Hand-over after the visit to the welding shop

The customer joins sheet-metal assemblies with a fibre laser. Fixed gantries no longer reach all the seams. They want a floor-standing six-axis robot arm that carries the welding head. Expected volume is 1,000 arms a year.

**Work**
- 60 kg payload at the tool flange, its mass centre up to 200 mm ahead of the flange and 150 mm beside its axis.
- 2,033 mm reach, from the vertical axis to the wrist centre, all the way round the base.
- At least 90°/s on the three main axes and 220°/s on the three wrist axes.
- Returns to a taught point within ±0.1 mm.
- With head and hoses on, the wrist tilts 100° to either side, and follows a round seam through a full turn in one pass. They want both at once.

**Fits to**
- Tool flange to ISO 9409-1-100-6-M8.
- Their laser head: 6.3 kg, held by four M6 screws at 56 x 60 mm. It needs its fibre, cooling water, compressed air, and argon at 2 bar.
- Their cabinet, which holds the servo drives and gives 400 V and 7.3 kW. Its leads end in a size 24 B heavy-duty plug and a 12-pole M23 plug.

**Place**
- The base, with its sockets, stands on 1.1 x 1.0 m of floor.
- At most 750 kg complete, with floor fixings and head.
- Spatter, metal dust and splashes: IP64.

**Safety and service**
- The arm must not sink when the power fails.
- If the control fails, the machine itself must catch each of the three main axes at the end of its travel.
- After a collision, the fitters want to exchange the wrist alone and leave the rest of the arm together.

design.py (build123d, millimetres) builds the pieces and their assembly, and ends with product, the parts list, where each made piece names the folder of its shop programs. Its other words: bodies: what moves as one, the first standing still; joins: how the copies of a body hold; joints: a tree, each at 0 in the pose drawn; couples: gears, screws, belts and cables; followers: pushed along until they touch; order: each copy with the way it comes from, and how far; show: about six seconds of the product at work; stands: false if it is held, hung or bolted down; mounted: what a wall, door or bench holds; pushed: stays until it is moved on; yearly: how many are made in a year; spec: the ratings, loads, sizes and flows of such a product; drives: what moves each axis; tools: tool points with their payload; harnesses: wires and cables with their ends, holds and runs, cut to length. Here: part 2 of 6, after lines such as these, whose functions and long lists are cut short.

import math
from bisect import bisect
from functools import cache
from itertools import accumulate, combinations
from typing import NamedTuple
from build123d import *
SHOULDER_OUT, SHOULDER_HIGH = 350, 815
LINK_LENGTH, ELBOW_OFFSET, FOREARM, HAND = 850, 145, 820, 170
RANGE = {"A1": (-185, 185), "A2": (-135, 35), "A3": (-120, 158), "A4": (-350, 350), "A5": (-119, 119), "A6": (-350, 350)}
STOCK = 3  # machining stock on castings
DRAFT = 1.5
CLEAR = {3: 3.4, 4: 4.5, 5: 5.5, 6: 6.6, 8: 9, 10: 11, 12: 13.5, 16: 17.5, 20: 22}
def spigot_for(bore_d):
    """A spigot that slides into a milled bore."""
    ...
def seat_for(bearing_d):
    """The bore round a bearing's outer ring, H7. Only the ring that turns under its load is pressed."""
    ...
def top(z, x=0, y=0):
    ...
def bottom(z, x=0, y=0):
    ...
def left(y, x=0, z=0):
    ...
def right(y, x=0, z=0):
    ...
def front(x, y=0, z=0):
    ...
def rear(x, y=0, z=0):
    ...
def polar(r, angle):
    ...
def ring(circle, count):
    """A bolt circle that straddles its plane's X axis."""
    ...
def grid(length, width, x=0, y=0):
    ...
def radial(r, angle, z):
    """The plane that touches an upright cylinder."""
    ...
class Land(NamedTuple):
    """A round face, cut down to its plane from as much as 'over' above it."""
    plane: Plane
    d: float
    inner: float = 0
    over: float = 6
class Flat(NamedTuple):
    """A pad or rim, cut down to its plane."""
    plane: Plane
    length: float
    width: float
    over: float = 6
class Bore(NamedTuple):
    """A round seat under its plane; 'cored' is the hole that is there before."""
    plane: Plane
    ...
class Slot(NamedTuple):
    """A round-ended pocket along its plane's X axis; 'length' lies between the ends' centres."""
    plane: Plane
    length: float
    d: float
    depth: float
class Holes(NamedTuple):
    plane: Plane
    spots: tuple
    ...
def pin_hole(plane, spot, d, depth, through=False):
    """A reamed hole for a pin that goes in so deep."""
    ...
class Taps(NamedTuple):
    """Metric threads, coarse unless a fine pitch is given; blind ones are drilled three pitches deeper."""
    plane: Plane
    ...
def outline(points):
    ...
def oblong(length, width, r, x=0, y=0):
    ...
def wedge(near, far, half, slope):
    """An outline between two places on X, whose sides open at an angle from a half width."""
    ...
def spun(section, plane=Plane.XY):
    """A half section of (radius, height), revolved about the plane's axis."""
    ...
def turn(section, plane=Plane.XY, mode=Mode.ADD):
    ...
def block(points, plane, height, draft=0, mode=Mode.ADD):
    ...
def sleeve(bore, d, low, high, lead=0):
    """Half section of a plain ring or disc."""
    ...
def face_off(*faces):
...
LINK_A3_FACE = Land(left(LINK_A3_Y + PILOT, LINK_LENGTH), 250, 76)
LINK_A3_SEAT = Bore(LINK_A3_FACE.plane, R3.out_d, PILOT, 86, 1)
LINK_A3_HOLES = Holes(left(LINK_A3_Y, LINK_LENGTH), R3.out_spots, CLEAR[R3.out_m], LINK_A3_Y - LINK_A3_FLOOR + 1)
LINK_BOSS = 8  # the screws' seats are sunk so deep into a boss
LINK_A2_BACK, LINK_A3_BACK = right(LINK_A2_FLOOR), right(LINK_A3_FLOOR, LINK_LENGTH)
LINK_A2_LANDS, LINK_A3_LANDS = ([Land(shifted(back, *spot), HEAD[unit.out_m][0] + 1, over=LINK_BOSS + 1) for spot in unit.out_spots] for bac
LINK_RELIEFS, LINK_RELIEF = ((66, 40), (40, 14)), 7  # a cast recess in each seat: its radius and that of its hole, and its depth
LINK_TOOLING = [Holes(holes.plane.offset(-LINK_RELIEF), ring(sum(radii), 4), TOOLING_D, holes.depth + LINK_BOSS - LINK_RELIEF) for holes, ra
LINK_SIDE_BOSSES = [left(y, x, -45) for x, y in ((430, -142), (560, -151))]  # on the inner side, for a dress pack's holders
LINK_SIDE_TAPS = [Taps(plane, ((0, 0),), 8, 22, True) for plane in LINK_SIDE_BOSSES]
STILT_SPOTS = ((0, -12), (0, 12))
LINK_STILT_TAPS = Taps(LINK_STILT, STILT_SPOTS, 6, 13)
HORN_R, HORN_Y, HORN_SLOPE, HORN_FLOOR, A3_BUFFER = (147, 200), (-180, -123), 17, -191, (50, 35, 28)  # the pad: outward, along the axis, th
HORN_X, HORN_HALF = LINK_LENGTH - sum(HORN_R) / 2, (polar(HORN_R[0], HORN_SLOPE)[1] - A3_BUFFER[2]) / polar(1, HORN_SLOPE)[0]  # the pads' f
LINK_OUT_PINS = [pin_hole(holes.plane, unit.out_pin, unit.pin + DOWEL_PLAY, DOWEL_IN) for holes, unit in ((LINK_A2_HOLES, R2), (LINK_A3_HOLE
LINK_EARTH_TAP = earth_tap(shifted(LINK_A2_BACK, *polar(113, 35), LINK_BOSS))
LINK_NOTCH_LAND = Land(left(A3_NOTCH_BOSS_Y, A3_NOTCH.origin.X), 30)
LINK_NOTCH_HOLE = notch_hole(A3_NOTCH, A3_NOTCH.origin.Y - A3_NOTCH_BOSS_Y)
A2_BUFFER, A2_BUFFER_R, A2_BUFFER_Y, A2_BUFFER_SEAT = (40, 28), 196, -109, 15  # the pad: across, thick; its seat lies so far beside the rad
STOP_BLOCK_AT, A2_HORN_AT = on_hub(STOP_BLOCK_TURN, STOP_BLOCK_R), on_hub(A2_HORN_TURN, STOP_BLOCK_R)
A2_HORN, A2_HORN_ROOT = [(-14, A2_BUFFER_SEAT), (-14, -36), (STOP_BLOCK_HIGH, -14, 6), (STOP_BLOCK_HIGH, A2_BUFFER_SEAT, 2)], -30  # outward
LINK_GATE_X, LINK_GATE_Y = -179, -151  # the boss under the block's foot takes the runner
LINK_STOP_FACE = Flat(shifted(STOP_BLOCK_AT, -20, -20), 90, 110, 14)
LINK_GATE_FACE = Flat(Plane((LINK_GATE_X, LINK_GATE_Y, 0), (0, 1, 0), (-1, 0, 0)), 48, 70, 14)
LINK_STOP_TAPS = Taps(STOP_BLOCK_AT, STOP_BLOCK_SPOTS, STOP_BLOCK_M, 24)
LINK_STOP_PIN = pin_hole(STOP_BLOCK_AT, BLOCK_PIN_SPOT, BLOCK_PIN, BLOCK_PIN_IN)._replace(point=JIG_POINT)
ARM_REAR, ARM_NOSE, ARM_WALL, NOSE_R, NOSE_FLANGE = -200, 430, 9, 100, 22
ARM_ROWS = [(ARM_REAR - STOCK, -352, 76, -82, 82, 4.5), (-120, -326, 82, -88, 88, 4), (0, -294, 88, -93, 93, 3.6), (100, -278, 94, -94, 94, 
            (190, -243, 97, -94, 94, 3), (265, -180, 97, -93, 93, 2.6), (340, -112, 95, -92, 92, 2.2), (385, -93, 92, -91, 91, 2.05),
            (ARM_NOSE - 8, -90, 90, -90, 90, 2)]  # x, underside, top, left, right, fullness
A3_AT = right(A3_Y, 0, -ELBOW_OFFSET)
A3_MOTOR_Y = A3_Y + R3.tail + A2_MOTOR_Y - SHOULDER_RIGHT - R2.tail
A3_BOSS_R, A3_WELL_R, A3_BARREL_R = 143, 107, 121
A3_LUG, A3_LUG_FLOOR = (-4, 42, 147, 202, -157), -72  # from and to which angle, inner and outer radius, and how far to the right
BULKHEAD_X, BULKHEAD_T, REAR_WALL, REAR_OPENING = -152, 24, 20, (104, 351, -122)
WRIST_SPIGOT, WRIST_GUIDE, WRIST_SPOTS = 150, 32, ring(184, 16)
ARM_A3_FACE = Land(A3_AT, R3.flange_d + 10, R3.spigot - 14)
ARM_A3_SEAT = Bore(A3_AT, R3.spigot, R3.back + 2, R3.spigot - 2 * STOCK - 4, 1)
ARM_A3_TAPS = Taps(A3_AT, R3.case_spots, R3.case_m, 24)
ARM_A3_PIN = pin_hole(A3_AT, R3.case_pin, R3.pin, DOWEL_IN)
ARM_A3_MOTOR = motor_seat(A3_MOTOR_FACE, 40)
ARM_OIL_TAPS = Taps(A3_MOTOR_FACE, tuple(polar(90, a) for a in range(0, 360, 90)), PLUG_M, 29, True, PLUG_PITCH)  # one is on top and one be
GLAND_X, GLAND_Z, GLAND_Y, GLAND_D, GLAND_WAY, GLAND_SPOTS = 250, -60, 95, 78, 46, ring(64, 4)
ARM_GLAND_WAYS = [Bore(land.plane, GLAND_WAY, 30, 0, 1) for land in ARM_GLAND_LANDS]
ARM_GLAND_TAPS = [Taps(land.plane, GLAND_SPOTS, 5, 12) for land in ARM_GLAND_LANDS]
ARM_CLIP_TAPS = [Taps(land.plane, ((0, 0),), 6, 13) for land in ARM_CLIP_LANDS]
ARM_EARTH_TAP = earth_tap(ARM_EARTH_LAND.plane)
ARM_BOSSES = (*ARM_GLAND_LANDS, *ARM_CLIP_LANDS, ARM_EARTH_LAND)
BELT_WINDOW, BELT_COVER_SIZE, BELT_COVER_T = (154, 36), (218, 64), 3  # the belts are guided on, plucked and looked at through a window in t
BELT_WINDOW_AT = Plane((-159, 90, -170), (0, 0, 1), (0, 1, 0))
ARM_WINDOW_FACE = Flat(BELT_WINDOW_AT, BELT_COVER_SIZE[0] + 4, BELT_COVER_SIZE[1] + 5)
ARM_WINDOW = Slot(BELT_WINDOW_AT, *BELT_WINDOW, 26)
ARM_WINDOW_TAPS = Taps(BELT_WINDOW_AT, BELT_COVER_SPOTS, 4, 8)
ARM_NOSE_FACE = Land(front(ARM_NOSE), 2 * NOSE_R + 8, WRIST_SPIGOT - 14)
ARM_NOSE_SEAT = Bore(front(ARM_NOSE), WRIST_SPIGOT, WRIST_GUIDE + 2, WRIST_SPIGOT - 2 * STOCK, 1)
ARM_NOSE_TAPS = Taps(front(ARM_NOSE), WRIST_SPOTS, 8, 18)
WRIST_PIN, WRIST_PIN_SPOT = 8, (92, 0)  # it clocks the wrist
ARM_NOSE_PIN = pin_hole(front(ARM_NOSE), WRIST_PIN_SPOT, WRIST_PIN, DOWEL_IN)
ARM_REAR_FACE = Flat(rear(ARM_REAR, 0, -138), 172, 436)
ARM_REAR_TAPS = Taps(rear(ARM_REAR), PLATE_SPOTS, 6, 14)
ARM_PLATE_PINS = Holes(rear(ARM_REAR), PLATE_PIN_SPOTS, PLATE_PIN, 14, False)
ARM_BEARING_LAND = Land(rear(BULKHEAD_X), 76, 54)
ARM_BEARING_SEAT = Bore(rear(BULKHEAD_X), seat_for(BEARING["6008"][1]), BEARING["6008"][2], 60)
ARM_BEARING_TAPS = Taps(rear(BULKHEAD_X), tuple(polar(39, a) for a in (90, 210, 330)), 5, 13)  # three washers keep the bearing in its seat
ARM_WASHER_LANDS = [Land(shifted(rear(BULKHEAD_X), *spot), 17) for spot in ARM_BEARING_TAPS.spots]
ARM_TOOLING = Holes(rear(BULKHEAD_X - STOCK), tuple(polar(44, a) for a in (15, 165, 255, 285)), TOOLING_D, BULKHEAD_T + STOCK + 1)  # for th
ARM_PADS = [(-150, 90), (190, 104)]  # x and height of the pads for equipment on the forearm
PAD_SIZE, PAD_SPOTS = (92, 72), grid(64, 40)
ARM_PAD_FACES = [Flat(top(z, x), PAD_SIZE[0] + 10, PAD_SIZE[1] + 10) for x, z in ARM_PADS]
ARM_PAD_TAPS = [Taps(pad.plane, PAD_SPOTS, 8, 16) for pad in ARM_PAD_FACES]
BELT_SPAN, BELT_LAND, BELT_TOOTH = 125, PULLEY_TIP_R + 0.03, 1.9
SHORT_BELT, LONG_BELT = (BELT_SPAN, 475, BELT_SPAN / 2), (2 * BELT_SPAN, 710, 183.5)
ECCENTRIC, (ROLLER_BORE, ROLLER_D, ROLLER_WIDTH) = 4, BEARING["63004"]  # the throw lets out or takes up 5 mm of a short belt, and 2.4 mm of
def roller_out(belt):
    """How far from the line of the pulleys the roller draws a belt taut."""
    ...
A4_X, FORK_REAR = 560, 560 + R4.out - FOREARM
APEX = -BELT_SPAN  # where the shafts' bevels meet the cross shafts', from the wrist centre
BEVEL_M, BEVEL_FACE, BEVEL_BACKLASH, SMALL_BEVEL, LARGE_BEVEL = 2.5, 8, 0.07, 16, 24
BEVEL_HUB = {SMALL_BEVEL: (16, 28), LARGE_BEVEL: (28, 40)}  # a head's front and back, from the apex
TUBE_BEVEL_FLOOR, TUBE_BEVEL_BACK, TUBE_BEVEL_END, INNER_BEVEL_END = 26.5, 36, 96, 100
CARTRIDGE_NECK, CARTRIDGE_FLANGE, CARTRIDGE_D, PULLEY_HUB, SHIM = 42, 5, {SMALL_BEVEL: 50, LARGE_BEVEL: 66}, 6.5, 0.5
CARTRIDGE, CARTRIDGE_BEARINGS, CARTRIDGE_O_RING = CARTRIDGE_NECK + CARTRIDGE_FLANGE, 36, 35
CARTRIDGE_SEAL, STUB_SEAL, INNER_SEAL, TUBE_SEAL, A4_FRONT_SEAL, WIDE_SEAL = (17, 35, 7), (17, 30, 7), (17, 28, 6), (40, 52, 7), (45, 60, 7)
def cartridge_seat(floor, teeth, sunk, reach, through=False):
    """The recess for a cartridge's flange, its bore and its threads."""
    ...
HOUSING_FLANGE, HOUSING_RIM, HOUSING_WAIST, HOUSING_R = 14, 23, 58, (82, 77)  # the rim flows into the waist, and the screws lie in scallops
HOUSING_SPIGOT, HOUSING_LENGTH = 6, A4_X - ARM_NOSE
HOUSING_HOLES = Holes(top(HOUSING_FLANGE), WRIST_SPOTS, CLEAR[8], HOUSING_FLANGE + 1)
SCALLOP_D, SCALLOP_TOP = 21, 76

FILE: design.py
HOUSING_SCALLOPS = [Slot(Plane((x * 1.06, y * 1.06, SCALLOP_TOP), (x, y, 0), (0, 0, 1)), 0.12 * math.hypot(x, y), SCALLOP_D, SCALLOP_TOP - HOUSING_FLANGE) for x, y in WRIST_SPOTS]
HOUSING_TAPS = Taps(top(HOUSING_LENGTH), R4.case_spots, R4.case_m, 15)
HOUSING_PINS = [pin_hole(top(HOUSING_LENGTH), R4.case_pin, R4.pin, DOWEL_IN), pin_hole(bottom(0), WRIST_PIN_SPOT, WRIST_PIN + DOWEL_PLAY, HOUSING_FLANGE)]
# The wrist has four oil rooms, each with a plug on top and one below: behind the A4 reducer, in the fork, in the swing housing's barrel and in its nose
SEAL_WALL, SEAL_PLATE_D, SEAL_PLATE_T, SEAL_PLATE_SPOTS = (73, 89), 104, 7, ring(117, 6)
HOUSING_SEAL_TAPS = Taps(bottom(SEAL_WALL[0]), SEAL_PLATE_SPOTS, 5, 10.5)
HOUSING_OIL_TAPS = [plug_tap(radial(79.5, a, SEAL_WALL[1] + 7), 19) for a in (90, 270)]
FORK_ROWS = [(FORK_REAR - STOCK, -74, 74, -74, 74, 2), (-214, -74, 74, -78, 76, 2.1), (-186, -75, 75, -97, 89, 2.6), (-150, -74, 74, -109, 98, 3.2),
             (-110, -70, 70, -110, 99, 3.6), (-50, -56, 56, -108, 97, 4)]  # x, underside, top, left, right, fullness
A5_Y, SWING_RIGHT, SWING_R, NOSE_X, HAND_R = 51, -60, 74.5, 118, 60
CHEEK_R, CHEEK_ROOM_D, CAP_D, CAP_T, CAP_SINK = 64, 98, 100, 4, 9.2
COVER_HIGH, COVER_ROUND, COVER_GRIP = 12, 10, 5  # the cast covers round the cheeks off, and their screws are sunk
CHEEK_IN = {"left": A5_Y + R5.out, "right": SWING_RIGHT - 2}
CHEEK_FLOOR = {"left": BEVEL_HUB[LARGE_BEVEL][1] + CARTRIDGE + 5, "right": -BEVEL_HUB[SMALL_BEVEL][1] - CARTRIDGE - 5}
CHEEK_ROOM = 24
CHEEKS = {"left": left(CHEEK_FLOOR["left"] + CHEEK_ROOM, APEX / 2), "right": right(CHEEK_FLOOR["right"] - CHEEK_ROOM, APEX / 2)}
COVER_SPOTS = tuple((end * BELT_SPAN / 2 + x, y) for end in (1, -1) for x, y in (polar(55.5, 90 - end * 90 + a) for a in (-90, -45, 0, 45, 90))) + ((0, 55.5), (0, -55.5))
CAP_SPOTS, CLOSING_CAP = ring(88, 12), (52, 7)  # the left cover has a screwed cap on the A5 axis, and a pressed one over the cross shaft
FORK_CHEEK_FACES = [Flat(p, BELT_SPAN + 2 * CHEEK_R + 6, 2 * CHEEK_R + 6) for p in CHEEKS.values()]
FORK_CHEEK_ROOMS = [Slot(p, BELT_SPAN, CHEEK_ROOM_D, CHEEK_ROOM) for p in CHEEKS.values()]
FORK_COVER_TAPS = [Taps(p, COVER_SPOTS, 4, 10) for p in CHEEKS.values()]
ROLLER_FOOT, ROLLER_OUT = 2.5, roller_out(SHORT_BELT)
FORK_ROLLER_TAPS = [Taps(p.offset(-CHEEK_ROOM), ((-ECCENTRIC, ROLLER_OUT),), 5, 19, True) for p in CHEEKS.values()]
LARGE_SEAT, SMALL_SEAT = (BEVEL_HUB[teeth][1] + CARTRIDGE_NECK for teeth in (LARGE_BEVEL, SMALL_BEVEL))
FORK_WALL = 15  # under the cartridges' flanges
FORK_A5_CARTRIDGE = cartridge_seat(left(LARGE_SEAT, APEX), LARGE_BEVEL, 10, FORK_WALL + 1)
FORK_A6_CARTRIDGE = cartridge_seat(right(-SMALL_SEAT, APEX), SMALL_BEVEL, 10, FORK_WALL + 1)
FORK_TRUNNION = cartridge_seat(right(-SMALL_SEAT), SMALL_BEVEL, 10, SMALL_SEAT + CHEEK_IN["right"] + 1, True)
# The wrist comes apart cold: its seats are bonded with a medium retaining compound, the A5 output's dowel, the bush, the stub shaft and the cheek pulleys
# have pulling threads, and each cartridge has two jacking threads in its flange
BUSH_D, BUSH_HEAD_D, BUSH_NOSE, SINK = 40, 50, 10, 6.5
FORK_BUSH_SEAT = Bore(left(CHEEK_FLOOR["left"]), BUSH_HEAD_D, CHEEK_FLOOR["left"] - CHEEK_IN["left"] + STOCK + 1)
FORK_A5_SINKS = [Bore(left(CHEEK_FLOOR["left"], x, z), 11, SINK, 0, 0) for x, z in R5.out_spots]
FORK_A5_HOLES = Holes(left(CHEEK_FLOOR["left"] - SINK), R5.out_spots, CLEAR[R5.out_m], 11)
FORK_PAD = Flat(right(CHEEK_IN["left"], 5), 125, 150, STOCK + 1)  # the left cheek's inside, for the A5 reducer's output
FORK_PINS = [pin_hole(rear(FORK_REAR), R4.out_pin, R4.pin + DOWEL_PLAY, DOWEL_IN), pin_hole(left(CHEEK_FLOOR["left"]), R5.out_pin, R5.pin + DOWEL_PLAY, 13, True)]
A4_NOTCH = Plane((FORK_REAR - R4.out + R4.flange + LARGE_ANGLE.rise, LARGE_ANGLE.r - SHORT_GAUGE - GAUGE_GAP, 0), (1, 0, 0), (0, 1, 0))  # X runs along the notch
A5_NOTCH = front(LARGE_ANGLE.r - SHORT_GAUGE - GAUGE_GAP, A5_Y + R5.flange + LARGE_ANGLE.rise)
FORK_NOTCH_LAND = Land(A4_NOTCH.offset(-14), 12, over=10)
FORK_NOTCH_HOLES = [notch_hole(A4_NOTCH, A4_NOTCH.origin.Y - FORK_NOTCH_LAND.plane.origin.Y, 0.2), notch_hole(A5_NOTCH, A5_NOTCH.origin.X - CHEEK_R - 1)]
FORK_OIL_TAPS = [plug_tap(side(way * 73.5, APEX - 20), 22) for side, way in ((top, 1), (bottom, -1))]
# The stops of A5: 1 degree past the range a flat on the swing housing's nose lands on a pad in the fork's throat. A runaway at full speed, 140 J with the rotor and the drive,
# squeezes it by 6 of its 13 mm, in 3.3 degrees; the throat is cut back for 4
A5_BUFFER, A5_BUFFER_R, A5_STOP = (28, 48, 13), 102, RANGE["A5"][1] + 1  # the pad: outward, along the axis, thick
LANDING, LANDING_X, LANDING_Z, FORK_GEAR_R = (38, 50), 97, HAND_R + 1, 35
FORK_REAR_FACE = Land(rear(FORK_REAR), 156, 50)
FORK_BEARING_SEAT = Bore(rear(FORK_REAR), seat_for(BEARING["6008"][1]), APEX - TUBE_BEVEL_BACK - FORK_REAR, 58, 1)
FORK_GEAR_ROOM = Bore(rear(APEX - TUBE_BEVEL_BACK), 64, 6, 56, 0)
FORK_REAR_TAPS = Taps(rear(FORK_REAR), R4.out_spots, R4.out_m, 15)
SWING_A5_FACE = Land(left(A5_Y), R5.flange_d + 5, R5.spigot - 14, 10)
SWING_A5_SEAT = Bore(left(A5_Y), R5.spigot, R5.tail + 1, 90)
SWING_A5_TAPS = [Taps(left(A5_Y), tuple(spot for spot in R5.case_spots if spot not in R5.spots_at(0)), R5.case_m, 15),
                 Taps(left(A5_Y), R5.spots_at(0), R5.case_m, 13)]  # the two over the nose are shorter, and their screws stand on washers
SWING_RIGHT_FACE = Land(right(SWING_RIGHT), 112, 40)
SWING_BEARING_SEAT = Bore(right(SWING_RIGHT), BEARING["6810"][1] - 0.01, BEARING["6810"][2], 44)  # N7, as the outer ring turns here
SWING_SEAL_SEAT = Bore(SWING_BEARING_SEAT.plane.offset(-SWING_BEARING_SEAT.depth), WIDE_SEAL[1], WIDE_SEAL[2] + 1, 44, 0)
SWING_GEAR_ROOM = Bore(SWING_SEAL_SEAT.plane.offset(-SWING_SEAL_SEAT.depth), 57, 5, 44, 0)
SWING_A6_FACE = Land(front(NOSE_X), 2 * HAND_R + 6, R6.spigot - 14)
SWING_A6_SEAT = Bore(front(NOSE_X), R6.spigot, R6.tail + 1, 60)
SWING_A6_TAPS = Taps(front(NOSE_X), R6.case_spots, R6.case_m, 12)
SWING_CARTRIDGE = cartridge_seat(front(SMALL_SEAT), SMALL_BEVEL, NOSE_X - R6.tail - 1 - SMALL_SEAT, SMALL_SEAT - 43)
SWING_PINS = [pin_hole(face.plane, unit.case_pin, unit.pin, DOWEL_IN) for face, unit in ((SWING_A5_FACE, R5), (SWING_A6_FACE, R6))]
SWING_OIL_TAPS = [plug_tap(side(way * r, x, y), wall) for x, y, r, wall in ((0, 10, SWING_R - 0.5, 17), (88, 0, LANDING_Z, 31)) for side, way in ((top, 1), (bottom, -1))]
FLANGE_D, FLANGE_BORE, FLANGE_CIRCLE, FLANGE_PIN = 125, 63, 100, 8  # ISO 9409-1-100-6-M8
FLANGE_T, FLANGE_WEB = HAND - NOSE_X - R6.out, 8
FLANGE_SPOTS = tuple(polar(FLANGE_CIRCLE / 2, 60 * k) for k in range(6))
FLANGE_PIN_SPOT = (polar(FLANGE_CIRCLE / 2, 90),)

# ---------------------------------------------------------------- cable holders and brackets
ELBOW_CONDUIT_D = 39  # a size thinner than the other conduits, so that it bends closely round the link's head
CONDUIT_D, HOLDER_D, HOLDER_LENGTH, HOLDER_RISE, HOLDER_SPOTS = 42, 58, 30, 34, ((0, -14), (0, 14))
TRUNK_D, BOX_TRUNK_D, REAR_TRUNK_D, ARM_TRUNK_D, A2_TRUNK_D = 26, 18, 17, 21, 13
GLAND_FLANGE, GLAND_HIGH, CLIP_T, CLIP_REACH = 6, 26, 1.5, 22
POT_DEEP, POT_WALL = 10, 6  # each bundle is fanned out in its gland's cup and potted there, which seals it between the wires for IP64
LOOP_HOLDER_Z, LOOP_HOLDER_LEAN = 705, 30


class Bracket(NamedTuple):
    """A strip along X, bent by so many right angles (1 up, -1 down) with an inside radius. Holes: leg, along it, across it, diameter."""
    t: float
    radius: float
    width: float
    legs: tuple
    bends: tuple
    holes: tuple

    def leg(self, k):
        """The underside of a leg, at its start."""
        plane = Plane.XY
        for length, way in zip(self.legs[:k], self.bends):
            reach = self.radius + self.t if way > 0 else -self.radius
            c, s = polar(1, 90 * way)
            plane = Plane(plane.from_local_coords((length + reach * s, 0, reach * (1 - c))), plane.x_dir * c + plane.z_dir * s, plane.z_dir * c - plane.x_dir * s)
        return plane


STILT_BACK, STILT_HOLDER = 9, 31
STILT = Bracket(5, 8, 44, (19, 59, 46), (1, -1), (*((0, STILT_BACK, y, CLEAR[6]) for _, y in STILT_SPOTS), *((2, STILT_HOLDER, y, CLEAR[6]) for _, y in HOLDER_SPOTS)))
FOOT_BACK, FOOT_LEG, BRACKET_T = 18, 36, 5
SHELF_AT, LOOP_AT = (Plane((x, TERRACE_SCREW_Y + FOOT_BACK, TERRACE_Z), (0, -1, 0), (0, 0, 1)) for x in (SHELF_X, LOOP_X))
SHELF_REACH = SHELF_AT.origin.Y - FOOT_LEG - 3 * BRACKET_T
SHELF = Bracket(BRACKET_T, BRACKET_T, 130, (FOOT_LEG, BOARD_BOX_AT.origin.Z - TERRACE_Z - 4 * BRACKET_T, 185), (1, -1),
                (*((0, FOOT_BACK, x, CLEAR[8]) for x, _ in SHELF_SPOTS),
                 *((2, SHELF_REACH - BOARD_BOX_AT.origin.Y - y, BOARD_BOX_AT.origin.X + x - SHELF_X, CLEAR[6]) for x, y in BOARD_BOX_SPOTS)))
LOOP_HOLDER_UP = LOOP_HOLDER_Z - TERRACE_Z - 2 * BRACKET_T
LOOP_BRACKET = Bracket(BRACKET_T, BRACKET_T, 80, (FOOT_LEG, LOOP_HOLDER_UP + 30), (1,),
                       (*((0, FOOT_BACK, x, CLEAR[8]) for x, _ in LOOP_SPOTS),
                        *((1, LOOP_HOLDER_UP + polar(y, 90 - LOOP_HOLDER_LEAN)[0], polar(y, 90 - LOOP_HOLDER_LEAN)[1], CLEAR[6]) for _, y in HOLDER_SPOTS)))

# ---------------------------------------------------------------- laser head and dress pack
TOOL_PLATE_T, TOOL_SPIGOT, TOOL_PLATE = 20, 5, [(-95, -188, 8), (66, -188, 8), (66, 68, 8), (-95, 68, 8)]
HEAD_X, HEAD_SPOTS = 85, grid(56, 60, 0, -140)
MAST_T, MAST_SPOTS = 6, ((-84, -50), (-84, 28), (-48, 58))
MAST = [(-95, -61, 5), (-73, -61, 5), (-73, 14, 10), (-36, 51, 10), (-36, 68, 5), (-116, 68, 12), (-116, 260, 12), (-54, 260, 8), (-54, 288, 8), (-116, 288, 6), (-116, 304, 6), (-150, 304, 8), (-150, 36, 8), (-95, 36, 5)]
VALVE_Y, GAS_VALVE_Z, GAS_PORT_Y = -136, (54, 117), -166
VALVE_SPOTS = ((VALVE_Y, 86), (VALVE_Y, 200))
HOSE_END = (-78, 274)
# A stay behind the mast's top carries a second holder at the hose's crest, far enough to the side to pass the forearm
STAY_Y, STAY_Z, STAY_FOOT, STAY_HOLDER, STAY_SLOPE, STAY_TURN = -133, 262, (10, 30), 36, 30, 20
HOSE_STAY = Bracket(6, 8, 44, (60, STAY_HOLDER + 16), (1 + STAY_SLOPE / 90,),
                    (*((0, x, 0, CLEAR[6]) for x in STAY_FOOT), *((1, STAY_HOLDER + polar(y, 90 - STAY_TURN)[0], polar(y, 90 - STAY_TURN)[1], CLEAR[6]) for _, y in HOLDER_SPOTS)))
MAST_STAY_TAPS = Taps(top(MAST_T), tuple((STAY_Y, STAY_Z + x) for x in STAY_FOOT), 6, MAST_T + 1, True)
NOZZLE_AT, NOZZLE_LEAN, NOZZLE, NOZZLE_PORTS = (72, -82, -286), 19, (26, 46, 126), (-11, 11)
NOZZLE_PLANE = Plane(NOZZLE_AT, (0, *polar(1, NOZZLE_LEAN)), (1, 0, 0))  # X across the nozzle, Y up it
NOZZLE_SPOTS, NOZZLE_ARM_SPOTS, NOZZLE_ARM_T = ((0, -12), (0, -32)), ((-54, -206), (-54, -236)), 8
NOZZLE_ARM = [(-42, -194, 8), (-68, -194, 8), (-76, -270, 10), (-114, -290, 10), (-98, -338, 10), (-52, -324, 10)]
POST_D, POST_HIGH, POST_AT, POST_PLATE_T = 25, 148, (-262, 0), 8
POST_PLATE = [(46, 36, 8), (-60, 36, 30), (-284, 20, 18), (-284, -20, 18), (-60, -36, 30), (46, -36, 8)]
HOSE_CLAMP_AT, HOSE_CLAMP_LEAN, HOSE_CLAMP_TURN, HOSE_CLAMP, HOSE_CLAMP_BORE = (-412, -84, 228), 78, 12, (92, 100), 52


# ================================================================ castings
# Each has an outside (with its machining stock) and rooms (with their core prints).
@cache
def base_outside():
    with BuildPart() as base:
        turn([(0, SOLE_Z), *BASE_SECTION[1:9], (0, BASE_TOP + STOCK)])
        for angle in FEET:
            lobe = [(200, -LOBE_WIDTH - 30), (LOBE_R, -LOBE_WIDTH / 2 + 10, 45), (LOBE_R, LOBE_WIDTH / 2 - 10, 45), (200, LOBE_WIDTH + 30)]
            block(lobe, top(SOLE_Z).rotated((0, 0, angle)), FOOT_TOP - SOLE_Z - 1, 3)
        for pad in BASE_PADS:
            block(oblong(*FOOT_PAD[::-1], 20), pad.plane.offset(PLATE_T - SOLE_Z), SOLE_Z - PLATE_T + STOCK, 5)
        block(oblong(NECK_WIDTH, NECK_HIGH, 18), rear(-200, 0, NECK_Z), -200 - NECK_X + 0.4)
    return base.part


@cache
def base_rooms():
    with BuildPart() as rooms:
        turn([(0, -25), (BASE_SECTION[0][0] - 4, -25), BASE_SECTION[0], *BASE_SECTION[:8:-1], (BASE_SECTION[9][0] - 4, BASE_TOP + 40), (0, BASE_TOP + 40)])
        block(oblong(NECK_WIDTH - 2 * NECK_WALL, NECK_HIGH - 2 * NECK_WALL, 24), rear(-150, 0, NECK_Z), -150 - NECK_X + 20)
    return rooms.part


@cache
def make_base_frame():
    with BuildPart() as base:
        add(base_outside())
        add(base_rooms(), mode=Mode.SUBTRACT)
        face_off(*BASE_PADS, BASE_FACE, BASE_NECK_FACE, *BASE_FOOT_SEATS)
        bore(BASE_SEAT)
        drill(BASE_FOOT_HOLES, BASE_CASE_TAPS, BASE_CASE_PIN, *BASE_STOP_TAPS, *BASE_STOP_PINS, BASE_TOOLING, BASE_NECK_TAPS, BASE_EARTH_TAP, BASE_BOND_TAP, BASE_DRAIN_WAY, *BASE_DRUM_TAPS)
    return base.part


GUIDE_SEAL = (GUIDE_D, 110, 12)  # DIN 3760
PAN_LOW = -PAN_DEEP - PAN_FLOOR
PAN_LIP_FACE, PAN_SEAT = Land(top(PAN_LIP), 2 * PAN_R + 6, R1.spigot - 16, STOCK + 1), Bore(top(PAN_LIP), R1.spigot, PAN_LIP, 2 * PAN_ROOM_R, 1.5)
PAN_SEAL_SEAT = Bore(top(-PAN_DEEP), GUIDE_SEAL[1], GUIDE_SEAL[2], GUIDE_D - 6)
PAN_WAY = Bore(top(-PAN_DEEP - GUIDE_SEAL[2]), GUIDE_D + 4, PAN_HUB - GUIDE_SEAL[2] + 1, GUIDE_D - 6, 0)
PAN_HOLES = Holes(bottom(-PAN_FLANGE), PAN_SPOTS, CLEAR[6], PAN_FLANGE + STOCK + 1)
PAN_DRAIN = plug_tap(radial(PAN_R, DRAIN_ANGLE, DRAIN_Z), PAN_R - PAN_BOWL_R + PAN_FLOOR + 3)


@cache
def pan_casting():
    """Z = 0 is the back of the reducer's case."""
    hub, way, lip, seat = -PAN_DEEP - PAN_HUB, PAN_WAY.cored / 2, PAN_LIP + STOCK, R1.spigot / 2 - STOCK
    with BuildPart() as pan:
        turn([(0, hub), (66, hub, 3), (70, PAN_LOW, 5), (PAN_BOWL_R - 1, PAN_LOW, 3), (PAN_BOWL_R, -PAN_FLANGE, 2), (PAN_R - 1.5, -PAN_FLANGE, 2), (PAN_R - 0.5, lip), (0, lip)])
        block(grid(50, DRAIN_PAD, PAN_R - 25), bottom(lip).rotated((0, 0, DRAIN_ANGLE)), lip - PAN_LOW, 1)
        turn([(0, hub), (way - 1, hub), (way, -PAN_DEEP), (PAN_BOWL_R - PAN_FLOOR - 1, -PAN_DEEP, 3), (PAN_BOWL_R - PAN_FLOOR, -8, 3), (PAN_ROOM_R - 0.5, -3, 2), (PAN_ROOM_R, STOCK), (seat, STOCK, 2),
              (seat + 0.5, lip), (0, lip)], mode=Mode.SUBTRACT)
    return pan.part


@cache
def make_oil_pan():
    with BuildPart() as pan:
        add(pan_casting())
        face_off(PAN_LIP_FACE)
        bore(PAN_SEAT, PAN_SEAL_SEAT, PAN_WAY)
        drill(PAN_HOLES, PAN_DRAIN)
    return pan.part


def teardrop(inset, foot):
    """The shoulder housing seen along A2: a circle with two tangents down to the deck."""
    centre, (*ends, low), roots, touch = Vector(SHOULDER_OUT, SHOULDER_HIGH), SHOULDER_ROOT, [], []
    r = SHOULDER_R - inset
    for x, side in zip(ends, (-1, 1)):
        way = Vector(x, low) - centre
        out = way.normalized().rotate(Axis.Z, side * math.degrees(math.acos(SHOULDER_R / way.length)))
        touch.append(centre + out * r)
        roots.append(Vector(touch[-1].X + (touch[-1].Y - foot) * out.Y / out.X, foot))
    crown = Edge.make_three_point_arc(touch[1], centre + Vector(0, r), touch[0])
    return Wire([Edge.make_line(*roots), Edge.make_line(roots[1], touch[1]), crown, Edge.make_line(touch[0], roots[0])])


def across(wire, y):
    """An outline of (x, z), set at y."""
    return Plane.XZ.offset(-y) * wire


def both_ways(points, to_left, to_right):
    """An outline of (x, z), drawn to each side of the parting y = 0 with draft."""
    block([(x, -z, *r) for x, z, *r in points], left(0), to_left, DRAFT)
    block(points, right(0), to_right, DRAFT)


@cache
def column_dish():
    """The ribbed hollow round the A2 motor."""
    lean, boss = math.tan(math.radians(2)), A2_BOSS_R
    with BuildPart() as dish:
        add(Solid.make_loft([across(teardrop(DISH_RIM + lean * (SHOULDER_LEFT - y), DISH_FOOT + lean * (SHOULDER_LEFT - y)), y) for y in (DISH_FLOOR, SHOULDER_LEFT + 2 * SHOULDER_BLEND)], True))
        turn([(0, -60), (boss + 5, -60), (boss, STOCK, 3), (0, STOCK)], A2_MOTOR_FACE, Mode.SUBTRACT)
        for k in range(DISH_RIBS):
            spoke = Plane(A2_MOTOR_FACE.origin, (math.cos(a := math.radians(360 * k / DISH_RIBS)), 0, math.sin(a)), (0, 1, 0))
            crest = [(boss - 8, -4), (SHOULDER_R - DISH_RIM, SHOULDER_LEFT - A2_MOTOR_Y - 5), (400, SHOULDER_LEFT - A2_MOTOR_Y - 5)]
            sections = [spoke * Wire.make_polygon([(r, -DISH_RIB_T / 2 - lean * (z + 140) * low, z if not low else -140) for low in (0, 1)]
                                                 + [(r, DISH_RIB_T / 2 + lean * (z + 140) * low, z if not low else -140) for low in (1, 0)]) for r, z in crest]
            add(Solid.make_loft(sections, True), mode=Mode.SUBTRACT)
    return dish.part

@cache
def column_outside():
    lean, foot = math.tan(math.radians(DRAFT)), SHOULDER_ROOT[2]
    stations = (SHOULDER_RIGHT - STOCK, 0, SHOULDER_LEFT)
    with BuildPart() as column:
        add(Solid.make_loft([across(teardrop(lean * abs(y), foot), y) for y in stations], True))
        rim = column.faces().sort_by(Axis.Y)[-1].edges().sort_by(Axis.Z)[1:]
        fillet(rim, 8)
        shoulder, deck = column.part, spun(DECK_SECTION)
        add(deck)
        root = new_edges(shoulder, deck, combined=column.part)
        fillet(root.group_by(Axis.Y)[-1], SHOULDER_BLEND)
        add(column_dish() - deck, mode=Mode.SUBTRACT)
        turn([(0, -90), (13.5, -90), (11, 0), (0, 0)], COLUMN_CLIP_TAP.plane)
        both_ways(oblong(A1_BOSS + 4, A1_MOTOR_Z + 5 - foot, 8, A1_MOTOR_X, (A1_MOTOR_Z + 5 + foot) / 2), A1_BOSS / 2, A1_BOSS / 2)
        block(oblong(TERRACE_X[1] - TERRACE_X[0] + 4, 36, 9, sum(TERRACE_X) / 2, TERRACE_Z - 10.5), right(0), -TERRACE_Y, 1.1)
        block(oblong(STEP_X[1] - STEP_X[0] + 4, 36, 9, sum(STEP_X) / 2, 10.5 - TERRACE_Z), left(0), -TERRACE_Y, 1.1)
        both_ways(oblong(CROWN_PAD[0], 20, 5, SHOULDER_OUT, CROWN_Z - 9), CROWN_PAD[1] + SHOULDER_RIGHT, -SHOULDER_RIGHT + STOCK)
        block(oblong(*BUTTRESS, 12, BUTTRESS_X, foot + 8 + BUTTRESS[1] / 2), right(0), -BUTTRESS_Y, DRAFT)
    return column.part


def reducer_room(unit, motor_face, floor, r_motor):
    """The cored room for a reducer and its pinion, from the mounting face through to the motor."""
    r = unit.spigot / 2 - STOCK
    shoulder = [(r - 2, floor, 8), (r_motor + 1, floor, 8)] if floor else []
    return [(0, 45), (r - 3, 45), (r, STOCK), *shoulder, (r_motor, motor_face + 28, 10), (20, motor_face + 28), (20, motor_face - 40), (0, motor_face - 40)]


@cache
def column_rooms():
    with BuildPart() as rooms:
        add(Solid.make_loft([across(teardrop(DISH_RIM + 1, DISH_FOOT + 3), y) for y in (SHOULDER_RIGHT + SEAT_RING, SHOULDER_FLOOR - 1)], True))
        turn([(0, DECK_LOW), (HUB_R + 14, DECK_LOW), (HUB_R - 2, HUB_TOP + 7, 20), (0, HUB_TOP + 7)], mode=Mode.SUBTRACT)
        turn(reducer_room(R2, SHOULDER_RIGHT - A2_MOTOR_Y, SHOULDER_RIGHT - SHOULDER_FLOOR, A2_BOSS_R - 22), A2_AT)
        turn([(0, DECK_LOW - 30), (GEAR_ROOM_R, DECK_LOW - 30), (GEAR_ROOM_R, GEAR_RING_TOP, 5), (HUB_R - 16, GEAR_RING_TOP, 8), (HUB_R - 18, GEAR_ROOM_TOP, 8),
              (GUIDE_D / 2 - STOCK, GEAR_ROOM_TOP), (GUIDE_D / 2 - STOCK, HUB_TOP + 40), (0, HUB_TOP + 40)])
        turn([(0, GEAR_RING_TOP + 1), (64, GEAR_RING_TOP + 1, 8), (64, A1_MOTOR_Z - 20, 8), (33, A1_MOTOR_Z - 20), (33, A1_MOTOR_Z + 40), (0, A1_MOTOR_Z + 40)], top(0, A1_MOTOR_X))
    return rooms.part


@cache
def make_column():
    with BuildPart() as column:
        add(column_outside())
        add(column_rooms(), mode=Mode.SUBTRACT)
        face_off(COLUMN_STOP_TRACK, COLUMN_A1_MOTOR_FACE, COLUMN_GUIDE_LAND, COLUMN_TERRACE, COLUMN_STEP, COLUMN_GAUGE_LAND, COLUMN_GRIP, COLUMN_A2_FACE, COLUMN_A2_MOTOR[0])
        bore(COLUMN_A1_SEAT, COLUMN_A1_MOTOR_SEAT, COLUMN_PINION_ROOM, COLUMN_GUIDE_SEAT, COLUMN_A2_SEAT, *COLUMN_A2_MOTOR[1:4])
        pocket(COLUMN_STOP_GATE)
        drill(COLUMN_A1_TAPS, COLUMN_A1_PIN, COLUMN_STOP_TAPS, COLUMN_STOP_PINS, COLUMN_A1_MOTOR_TAPS, COLUMN_GUIDE_TAPS, COLUMN_TERRACE_TAPS, COLUMN_A2_TAPS, COLUMN_LUG_PIN,
              COLUMN_A2_MOTOR[4], COLUMN_GAUGE, *COLUMN_OIL_TAPS, *COLUMN_LIFT_TAPS, COLUMN_EARTH_TAP, COLUMN_CLIP_TAP, COLUMN_TOOLING)
    return column.part


def link_body(wall=0):
    """A round foot, a waist and a round head between two bowed sides, which lean in from the parting. With wall: the room inside."""
    foot, head, high = LINK_FOOT_R - wall, LINK_HEAD_R - wall, LINK_FOOT_R + 10
    flanks = [Edge.make_spline([(x, 0, side * (h - wall)) for x, h in LINK_DEPTHS], [(1, 0, 0), (1, 0, 0)]) for side in (1, -1)]
    ends = [Edge.make_three_point_arc((x, 0, r), (x + way * r, 0, 0), (x, 0, -r)) for x, r, way in ((0, foot, -1), (LINK_LENGTH, head, 1))]

    def plan(z):
        inset = wall + z * math.tan(math.radians(DRAFT))
        outer, inner = (Edge.make_spline([(row[0], row[k] + way * inset, z) for row in LINK_SIDES], parameters=[row[0] for row in LINK_SIDES]) for k, way in ((1, 1), (2, -1)))
        return Wire([outer, Edge.make_line(outer @ 1, inner @ 1), inner, Edge.make_line(inner @ 0, outer @ 0)])
    with BuildPart() as link:
        add(Solid.extrude(Face(Wire([*flanks, *ends])), (0, -400, 0)))
        add(Solid.make_loft([plan(-high), plan(high)], True), mode=Mode.INTERSECT)
        sides = link.faces().filter_by(lambda face: abs(face.normal_at().Y) > 0.5)
        fillet([edge for side in sides for edge in side.edges()], LINK_FILLET if wall else LINK_EDGE)
        split(bisect_by=Plane.XY)
        mirror(about=Plane.XY)
    return link.part


def link_horn():
    with BuildPart() as horn:
        for plane, way in ((top(0), 1), (bottom(0), -1)):
            block(oblong(HORN_R[1] - HORN_R[0], HORN_Y[1] - HORN_Y[0], 3, HORN_X, way * sum(HORN_Y) / 2), plane, 40, DRAFT)
        spread = 5 * math.tan(math.radians(HORN_SLOPE))
        block(wedge(HORN_R[0] - 5, HORN_R[1] + 5, HORN_HALF - spread, HORN_SLOPE), Plane((LINK_LENGTH, HORN_FLOOR, 0), (-1, 0, 0), (0, 1, 0)), 80, mode=Mode.INTERSECT)
    return horn.part


def link_stop_boss():
    """The seat of the stop block. Its part beside the lug's way reaches over the parting."""
    foot = oblong(46, 38, 5, LINK_GATE_X - STOCK + 23, LINK_GATE_Y)
    with BuildPart() as boss:
        block(foot, top(0), 24, DRAFT)
        block([(x, -y, r) for x, y, r in foot], bottom(0), 100, DRAFT)
        block(oblong(38, 56, 5, 21 - LINK_HUB_R, -A2_BUFFER_Y + 6), bottom(0), 96, DRAFT)
        block(grid(200, 200), STOP_BLOCK_AT.offset(STOCK), 60, mode=Mode.SUBTRACT)
    return boss.part


@cache
def link_outside():
    with BuildPart() as link:
        add(link_body())
        hub = LINK_HUB_Y - LINK_SKIRT_Y
        turn([(0, hub - 8), (LINK_FOOT_R - 12, hub - 8), (LINK_HUB_R, hub + 2, 8), (LINK_HUB_R, STOCK), (0, STOCK)], left(LINK_SKIRT_Y))
        turn([(0, -28), (118, -28), (120, STOCK), (0, STOCK)], LINK_A3_FACE.plane)
        add(link_horn())
        turn([(0, -42), (22, -42), (12, STOCK), (0, STOCK)], LINK_NOTCH_LAND.plane)
        for plane in LINK_SIDE_BOSSES:
            turn([(0, -13), (26, -13), (15, 0, 3), (0, 0)], plane)
        add(link_stop_boss())
        block(A2_HORN, Plane(A2_HORN_AT.from_local_coords((A2_BUFFER[0] / 2, 0, 0)), A2_HORN_AT.z_dir, (0, -1, 0)), A2_BUFFER[0] / 2 - A2_HORN_ROOT)
    return link.part


@cache
def link_windows():
    with BuildPart() as windows:
        for x, half_length, half_width in LINK_WINDOWS:
            with BuildSketch(right(-225, x)):
                Ellipse(half_length, half_width)
            extrude(amount=175)
    return windows.part


@cache
def link_rooms():
    with BuildPart() as rooms:
        add(link_body(LINK_WALL))
        turn([(0, -40), (98, -40), (95, LINK_BOSS, 2), (0, LINK_BOSS)], LINK_A3_BACK, Mode.SUBTRACT)
        block(oblong(HORN_R[1] - HORN_R[0] + 50, 60, 8, HORN_X - 15, HORN_FLOOR + 30), top(-LINK_HEAD_R), 2 * LINK_HEAD_R, mode=Mode.SUBTRACT)
        turn([(0, -40), (132, -40), (130, LINK_BOSS, 2), (0, LINK_BOSS)], LINK_A2_BACK, Mode.SUBTRACT)
        add(link_windows())
        (a2, a2_hole), (a3, a3_hole), r = *LINK_RELIEFS, R2.out_d / 2
        turn([(0, -40), (a2_hole, -40), (a2_hole, -LINK_RELIEF), (a2, -LINK_RELIEF, 3), (a2, STOCK), (r - STOCK, STOCK), (r + 1, PILOT + STOCK), (r + 2, 80), (0, 80)], LINK_A2_HOLES.plane)
        turn([(0, -40), (a3_hole, -40), (a3_hole, -LINK_RELIEF), (a3, -LINK_RELIEF, 3), (a3, 50), (0, 50)], LINK_A3_HOLES.plane)
    return rooms.part


@cache
def make_link_arm():
    with BuildPart() as link:
        add(link_outside())
        add(link_rooms(), mode=Mode.SUBTRACT)
        face_off(LINK_SKIRT, *LINK_A2_LANDS, LINK_A3_FACE, *LINK_A3_LANDS, LINK_NOTCH_LAND, LINK_STOP_FACE, LINK_GATE_FACE)
        bore(LINK_SKIRT_BORE, LINK_A2_SEAT, LINK_A3_SEAT)
        drill(LINK_A2_HOLES, LINK_A3_HOLES, *LINK_OUT_PINS, LINK_STILT_TAPS, *LINK_SIDE_TAPS, LINK_STOP_TAPS, LINK_STOP_PIN, LINK_NOTCH_HOLE, LINK_EARTH_TAP, *LINK_TOOLING)
    return link.part


UPRIGHT = Plane((0, 0, 0), (1, 0, 0), (0, -1, 0))  # for bodies that part on their upright middle plane


def sector(inner, outer, first, last):
    arcs = [[polar(r, a) for a in (first, (first + last) / 2, last)] for r in (inner, outer)]
    return Wire([Edge.make_three_point_arc(*arcs[0]), Edge.make_line(arcs[0][2], arcs[1][2]), Edge.make_three_point_arc(*arcs[1][::-1]), Edge.make_line(arcs[1][0], arcs[0][0])])


@cache
def arm_outside():
    first, last, inner, outer, reach = A3_LUG
    with BuildPart() as arm:
        add(body(ARM_ROWS, at=UPRIGHT))
        turn([(0, -50), (NOSE_R - 14, -50), (NOSE_R, -NOSE_FLANGE, 4), (NOSE_R, STOCK), (0, STOCK)], front(ARM_NOSE))
        turn([(0, -96), (A3_BOSS_R + 2.5, -96), (A3_BOSS_R, STOCK), (0, STOCK)], A3_AT)
        turn([(0, -92), (A3_BARREL_R + 3, -92), (A3_BARREL_R, 0, 5), (0, 0)], left(GLAND_Y + 3, 0, -ELBOW_OFFSET))
        add(Solid.make_loft([across(sector(inner + lean, outer - lean, first + lean / 3, last - lean / 3), y).moved(Pos(0, 0, -ELBOW_OFFSET))
                             for y, lean in ((-55, 0), (reach, 2.5))], True))
        for land in ARM_BOSSES:
            turn([(0, -42), (land.d / 2 - 1, -42), (land.d / 2 - 4, STOCK), (0, STOCK)], land.plane)
        block(oblong(BELT_COVER_SIZE[0] + 2, BELT_COVER_SIZE[1] + 2, 14), BELT_WINDOW_AT.offset(-30), 30 + STOCK, DRAFT)
        for x, z in ARM_PADS:
            both_ways(oblong(PAD_SIZE[0], 32, 5, x, z - 12), PAD_SIZE[1] / 2, PAD_SIZE[1] / 2)
    return arm.part


@cache
def arm_rooms():
    """The way of the shafts and belts from the rear opening to the nose."""
    width, high, z = REAR_OPENING
    with BuildPart() as rooms:
        add(body(ARM_ROWS, ARM_WALL, UPRIGHT))
        block(grid(400, 600, 0, 138), rear(ARM_REAR + REAR_WALL), 40, mode=Mode.SUBTRACT)
        block(grid(400, 190, 0, -30), rear(BULKHEAD_X + BULKHEAD_T), BULKHEAD_T + STOCK, mode=Mode.SUBTRACT)
        turn(sleeve(0, 2 * A3_BARREL_R, -120, 120), left(0, 0, -ELBOW_OFFSET), Mode.SUBTRACT)
        turn(sleeve(0, 2 * A3_BOSS_R - 2, -36, 30), A3_AT, Mode.SUBTRACT)
        extrude(across(Face(sector(A3_BOSS_R - 4, A3_LUG[3] + 6, A3_LUG[0] - 4, A3_LUG[1] + 4)), A3_LUG_FLOOR).moved(Pos(0, 0, -ELBOW_OFFSET)), 30, dir=(0, -1, 0), mode=Mode.SUBTRACT)
        for land in ARM_BOSSES:
            turn([(0, -22), (land.d / 2 - 5, -22, 4), (land.d / 2 - 2, 20), (0, 20)], land.plane, Mode.SUBTRACT)
        for x, pad in ARM_PADS:
            block(oblong(PAD_SIZE[0] - 4, PAD_SIZE[1] - 4, 10), top(pad - 25, x), 40, mode=Mode.SUBTRACT)
        turn([(WRIST_SPIGOT / 2 - STOCK, 10), (WRIST_SPIGOT / 2 - STOCK, -30), (NOSE_R, -60), (NOSE_R, 10)], front(ARM_NOSE), Mode.SUBTRACT)
        turn(sleeve(0, WRIST_SPIGOT - 2 * STOCK - 1, -40, 60), front(ARM_NOSE))
        turn(sleeve(0, ARM_BEARING_SEAT.cored, -BULKHEAD_T - 4, 10), rear(BULKHEAD_X))
        block(oblong(width, high, width / 2 - 4, 0, -z), rear(ARM_REAR + REAR_WALL + 4), REAR_WALL + 64)
    return rooms.part


@cache
def arm_elbow_room():
    """The A3 reducer's room and the well of its motor."""
    well = A3_MOTOR_Y + STOCK
    with BuildPart() as room:
        turn(reducer_room(R3, A3_Y - A3_MOTOR_Y, 0, R3.spigot / 2 - STOCK - 3), A3_AT)
        turn([(0, well), (A3_WELL_R, well), (A3_WELL_R + 3, GLAND_Y + 45), (0, GLAND_Y + 45)], left(0, 0, -ELBOW_OFFSET))
    return room.part


@cache
def make_arm_housing():
    with BuildPart() as arm:
        add(arm_outside())
        add(arm_rooms(), mode=Mode.SUBTRACT)
        add(arm_elbow_room(), mode=Mode.SUBTRACT)
        face_off(ARM_A3_FACE, ARM_A3_MOTOR[0], *ARM_BOSSES, ARM_NOSE_FACE, ARM_REAR_FACE, ARM_BEARING_LAND, *ARM_WASHER_LANDS, ARM_WINDOW_FACE, *ARM_PAD_FACES)
        bore(ARM_A3_SEAT, *ARM_A3_MOTOR[1:4], *ARM_GLAND_WAYS, ARM_NOSE_SEAT, ARM_BEARING_SEAT)
        pocket(ARM_WINDOW)
        drill(ARM_A3_TAPS, ARM_A3_PIN, ARM_A3_MOTOR[4], ARM_OIL_TAPS, ARM_PLATE_PINS, *ARM_GLAND_TAPS, *ARM_CLIP_TAPS, ARM_EARTH_TAP, ARM_NOSE_TAPS, ARM_NOSE_PIN, ARM_REAR_TAPS,
              ARM_BEARING_TAPS, ARM_TOOLING, ARM_WINDOW_TAPS, *ARM_PAD_TAPS)
    return arm.part


def housing_section(stock=0):
    """The wrist housing between the arm's nose and the A4 reducer; stock is left on what is turned."""
    (r0, r1), length, spigot, lead = HOUSING_R, HOUSING_LENGTH, spigot_for(WRIST_SPIGOT) / 2 + stock, 0 if stock else -1
    seat, way, back, ahead = R4.spigot / 2 - stock, SEAL_PLATE_D / 2 - stock, SEAL_WALL[0] - stock, SEAL_WALL[1] + stock
    guide = [(spigot, -WRIST_GUIDE - stock)] if stock else [(spigot - 0.25, -WRIST_GUIDE, -2), (spigot - 0.25, -HOUSING_SPIGOT - 1), (spigot, -HOUSING_SPIGOT)]
    return [(69, -WRIST_GUIDE - stock), *guide, (spigot, -stock), (NOSE_R + stock, -stock, lead), (NOSE_R + stock, HOUSING_RIM + stock, 0 if stock else 12),
            (r0 + stock, HOUSING_WAIST + stock, 0 if stock else 60), (r1 + stock, length + stock, lead), (seat, length + stock, lead),
            (seat, ahead), (way, ahead), (way, back, lead), (67, back), (67, SEAL_WALL[0] - STOCK - 0.5), (70, SEAL_WALL[0] - 8), (75, 16), (69, 6)]


@cache
def make_wrist_housing():
    with BuildPart() as housing:
        turn(housing_section())
        pocket(*HOUSING_SCALLOPS)
        drill(HOUSING_HOLES, HOUSING_TAPS, *HOUSING_PINS, HOUSING_SEAL_TAPS, *HOUSING_OIL_TAPS)
    return housing.part


def throat(low, high):
    """The gap between the fork's cheeks, in which the swing housing turns through its whole range."""
    c, s = polar(1, RANGE["A5"][1] - 90)
    wedge = [(-(HAND_R + 3 + s * 110) / c, -110), (90, -110), (90, 110), (-(HAND_R + 3 + s * 110) / c, 110), (-(HAND_R + 3) / c, 0)]
    with BuildPart() as gap:
        block(wedge, left(low), high - low)
        turn(sleeve(0, 2 * SWING_R + 6, low, high), left(0))
        seat, half = LANDING_Z + A5_BUFFER[2], A5_BUFFER[1] / 2 + 8
        recess = [(52, HAND_R - 2), (A5_BUFFER_R - A5_BUFFER[0] / 2 - 2, seat), (145, seat), (145, HAND_R - 2)]
        for side in (-1, 1):
            block([(x, side * y) for x, y in recess], Plane((0, -half, 0), (polar(1, A5_STOP)[0], 0, -side * polar(1, A5_STOP)[1]), (0, 1, 0)), 2 * half)
    return gap.part


@cache
def fork_outside():
    with BuildPart() as fork:
        add(body(FORK_ROWS, at=UPRIGHT))
        for plane in CHEEKS.values():
            high = abs(plane.origin.Y) + STOCK - 20
            block(oblong(BELT_SPAN + 2 * CHEEK_R + 0.2, 2 * CHEEK_R, CHEEK_R - 0.1), plane.offset(STOCK - high), high, 1)
    return fork.part


@cache
def fork_rooms():
    with BuildPart() as rooms:
        add(throat(CHEEK_IN["right"], CHEEK_IN["left"] - STOCK))
        r, seat = FORK_BEARING_SEAT.cored / 2, -FORK_BEARING_SEAT.depth
        turn([(0, seat - 10), (r, seat - 10), (r, seat + 20), (60, seat + 20, 8), (60, -22, 8), (r, -22), (r, 40), (0, 40)], rear(FORK_REAR))
        half = [(APEX - 33, 54, 8), (APEX - 5, 54, 8), (APEX - 5, FORK_GEAR_R, 4), (APEX + FORK_GEAR_R, FORK_GEAR_R, FORK_GEAR_R - 1)]
        gears = [*half, *((x, -y, r) for x, y, r in half[::-1])]
        block(gears, left(FORK_WALL - SMALL_SEAT), LARGE_SEAT + SMALL_SEAT - 2 * FORK_WALL)
        turn(sleeve(0, CARTRIDGE_D[LARGE_BEVEL] - 8, 0, CHEEK_FLOOR["left"] + 5), left(0, APEX))
        turn(sleeve(0, CARTRIDGE_D[SMALL_BEVEL] - 8, 0, 5 - CHEEK_FLOOR["right"]), right(0, APEX))
        for plane in CHEEKS.values():
            block(oblong(BELT_SPAN + CHEEK_ROOM_D - 7.8, CHEEK_ROOM_D - 8, CHEEK_ROOM_D / 2 - 4.1), plane.offset(STOCK - CHEEK_ROOM), CHEEK_ROOM + 1, -2)
    return rooms.part

@cache
def make_wrist_fork():
    with BuildPart() as fork:
        add(fork_outside())
        add(fork_rooms(), mode=Mode.SUBTRACT)
        face_off(*FORK_CHEEK_FACES, FORK_REAR_FACE, FORK_PAD, FORK_NOTCH_LAND)
        pocket(*FORK_CHEEK_ROOMS)
        bore(*FORK_A5_CARTRIDGE[:2], *FORK_A6_CARTRIDGE[:2], *FORK_TRUNNION[:2], FORK_BUSH_SEAT, *FORK_A5_SINKS, FORK_BEARING_SEAT, FORK_GEAR_ROOM)
        drill(*FORK_COVER_TAPS, *FORK_ROLLER_TAPS, FORK_A5_CARTRIDGE[2], FORK_A6_CARTRIDGE[2], FORK_TRUNNION[2], FORK_A5_HOLES, FORK_REAR_TAPS,
              *FORK_PINS, *FORK_NOTCH_HOLES, *FORK_OIL_TAPS)
    return fork.part


@cache
def swing_outside():
    with BuildPart() as swing:
        turn([(0, SWING_RIGHT - STOCK), (52, SWING_RIGHT - STOCK, 2), (SWING_R, -24, 30), (SWING_R, A5_Y + STOCK), (0, A5_Y + STOCK)], left(0))
        turn([(0, 20), (46, 20), (HAND_R, 84, 40), (HAND_R, NOSE_X + STOCK), (0, NOSE_X + STOCK)], front(0))
        for plane in (bottom(LANDING_Z), top(-LANDING_Z)):
            block(oblong(*LANDING, 6, LANDING_X), plane, 20, -3)
    return swing.part


@cache
def swing_rooms():
    with BuildPart() as rooms:
        wall, r = SWING_RIGHT + 18, R5.spigot / 2 - STOCK
        turn([(0, SWING_RIGHT - 50), (22, SWING_RIGHT - 50), (22, wall), (46, wall, 6), (r, -20, 20), (r, A5_Y + 50), (0, A5_Y + 50)], left(0))
        turn([(0, 44), (37, 44, 3), (39, 80), (0, 80)], front(0), Mode.SUBTRACT)
        floor, r = NOSE_X - R6.tail + 2, R6.spigot / 2 - STOCK
        turn([(0, 0), (20, 0), (20, SMALL_SEAT + STOCK), (32, SMALL_SEAT + STOCK, 3), (32, floor), (r, floor, 2), (r, NOSE_X + 50), (0, NOSE_X + 50)], front(0))
    return rooms.part


@cache
def make_swing_housing():
    with BuildPart() as swing:
        add(swing_outside())
        add(swing_rooms(), mode=Mode.SUBTRACT)
        face_off(SWING_A5_FACE, SWING_RIGHT_FACE, SWING_A6_FACE)
        bore(SWING_A5_SEAT, SWING_BEARING_SEAT, SWING_SEAL_SEAT, SWING_GEAR_ROOM, SWING_A6_SEAT, *SWING_CARTRIDGE[:2])
        drill(*SWING_A5_TAPS, SWING_A6_TAPS, SWING_CARTRIDGE[2], *SWING_PINS, *SWING_OIL_TAPS)
    return swing.part


COVER_EDGE = oblong(BELT_SPAN + 2 * CHEEK_R + 0.2, 2 * CHEEK_R, CHEEK_R - 0.1)
COVER_FACE = Flat(bottom(0), BELT_SPAN + 2 * CHEEK_R + 6, 2 * CHEEK_R + 6, STOCK + 0.5)
COVER_SINKS = [Bore(top(COVER_HIGH, *spot), 8.5, COVER_HIGH - COVER_GRIP, 0, 0) for spot in COVER_SPOTS]
COVER_HOLES = Holes(top(COVER_GRIP), COVER_SPOTS, CLEAR[4], COVER_GRIP + 1)
CAP_SINK_IN = 1.5  # the cap's seat is faced so deep
CAP_LAND = Land(top(COVER_HIGH - CAP_SINK_IN, BELT_SPAN / 2), CAP_D + 1, 0, CAP_SINK_IN + 0.5)
COVER_WAYS = [Bore(CAP_LAND.plane, 76, COVER_HIGH - CAP_SINK_IN + 0.5), Bore(top(COVER_HIGH, -BELT_SPAN / 2), CLOSING_CAP[0], COVER_HIGH + 0.5)]
CAP_TAPS = Taps(CAP_LAND.plane, CAP_SPOTS, 4, COVER_HIGH, True)


@cache
def cover_casting():
    with BuildPart() as cover:
        block(COVER_EDGE, top(-STOCK), COVER_HIGH + STOCK, DRAFT)
        fillet(cover.faces().sort_by(Axis.Z)[-1].edges(), COVER_ROUND)
    return cover.part


@cache
def make_right_cheek_cover():
    with BuildPart() as cover:
        add(cover_casting())
        face_off(COVER_FACE)
        bore(*COVER_SINKS)
        drill(COVER_HOLES)
    return cover.part


@cache
def make_left_cheek_cover():
    with BuildPart() as cover:
        add(make_right_cheek_cover())
        face_off(CAP_LAND)
        bore(*COVER_WAYS)
        drill(CAP_TAPS)
    return cover.part


def tub_outside(tub):
    lean = (tub.high + STOCK) * math.tan(math.radians(DRAFT))
    with BuildPart() as box:
        block(oblong(tub.length + 0.2, tub.width + 0.2, 8 + lean), bottom(tub.high + STOCK), tub.high + 2 * STOCK, DRAFT)
    return box.part


def tub_room(tub):
    """The inside, with a post for each of the lid's screws."""
    def edge(lean):
        x, y, post, points = tub.length / 2 - tub.wall - lean, tub.width / 2 - tub.wall - lean, tub.post - tub.wall + 3, []
        for i, j, flip in ((1, 1, 1), (-1, 1, -1), (-1, -1, 1), (1, -1, -1)):
            points += [(i * x, j * (y - post), 6), (i * (x - post), j * (y - post), 5), (i * (x - post), j * y, 6)][::flip]
            points += [(i * u * (9 + lean), j * (y - v * post), r) for u, v, r in ((1, 0, 6), (1, 1, 5), (-1, 1, 5), (-1, 0, 6)) if tub.long and flip > 0]
        return outline(points).outer_wire()
    high = tub.high + STOCK + 1
    return Solid.make_loft([top(tub.floor) * edge((high - tub.floor) * math.tan(math.radians(DRAFT))), top(high) * edge(0)], True)


def tub_faces(tub):
    """Rim, underside and the lid's threads."""
    return Flat(top(tub.high), tub.length + 6, tub.width + 14), Flat(bottom(0), tub.length + 6, tub.width + 14), Taps(top(tub.high), tub.lid_spots, 5, 13)


CONNECTOR_BOX_HOLES = Holes(bottom(0), NECK_SPOTS, CLEAR[8], CONNECTOR_BOX.floor + 1)
CONNECTOR_BOX_WAY = Bore(bottom(0), GLAND_WAY, CONNECTOR_BOX.floor + 1)
CONNECTOR_BOX_EARTH_WAY = Holes(bottom(0), ((EARTH_SPOT[0], -EARTH_SPOT[1]),), CLEAR[8], CONNECTOR_BOX.floor + 1)  # the earth stud clamps the box on a face left bare
CONNECTOR_BOX_TAPS = Taps(bottom(0), (*GLAND_SPOTS, *((EARTH_BLOCK_X, y) for _, y in EARTH_BLOCK_SPOTS)), 5, CONNECTOR_BOX.floor + 1, True)
BOARD_BOX_LAND = Land(left(BOARD_BOX.width / 2, 0, 62), GLAND_D + 12)
BOARD_BOX_WAY = Bore(BOARD_BOX_LAND.plane, GLAND_WAY, 12)
BOARD_BOX_GLAND_TAPS = Taps(BOARD_BOX_LAND.plane, GLAND_SPOTS, 5, 12, True)
BOARD_BOX_TAPS = Taps(bottom(0), tuple((x, -y) for x, y in BOARD_BOX_SPOTS), 6, 9)
BOARD_TAPS = Taps(top(BOARD_RISE), BOARD_SPOTS, 3, 8)


@cache
def connector_box_casting():
    with BuildPart() as box:
        add(tub_outside(CONNECTOR_BOX))
        add(tub_room(CONNECTOR_BOX), mode=Mode.SUBTRACT)
    return box.part
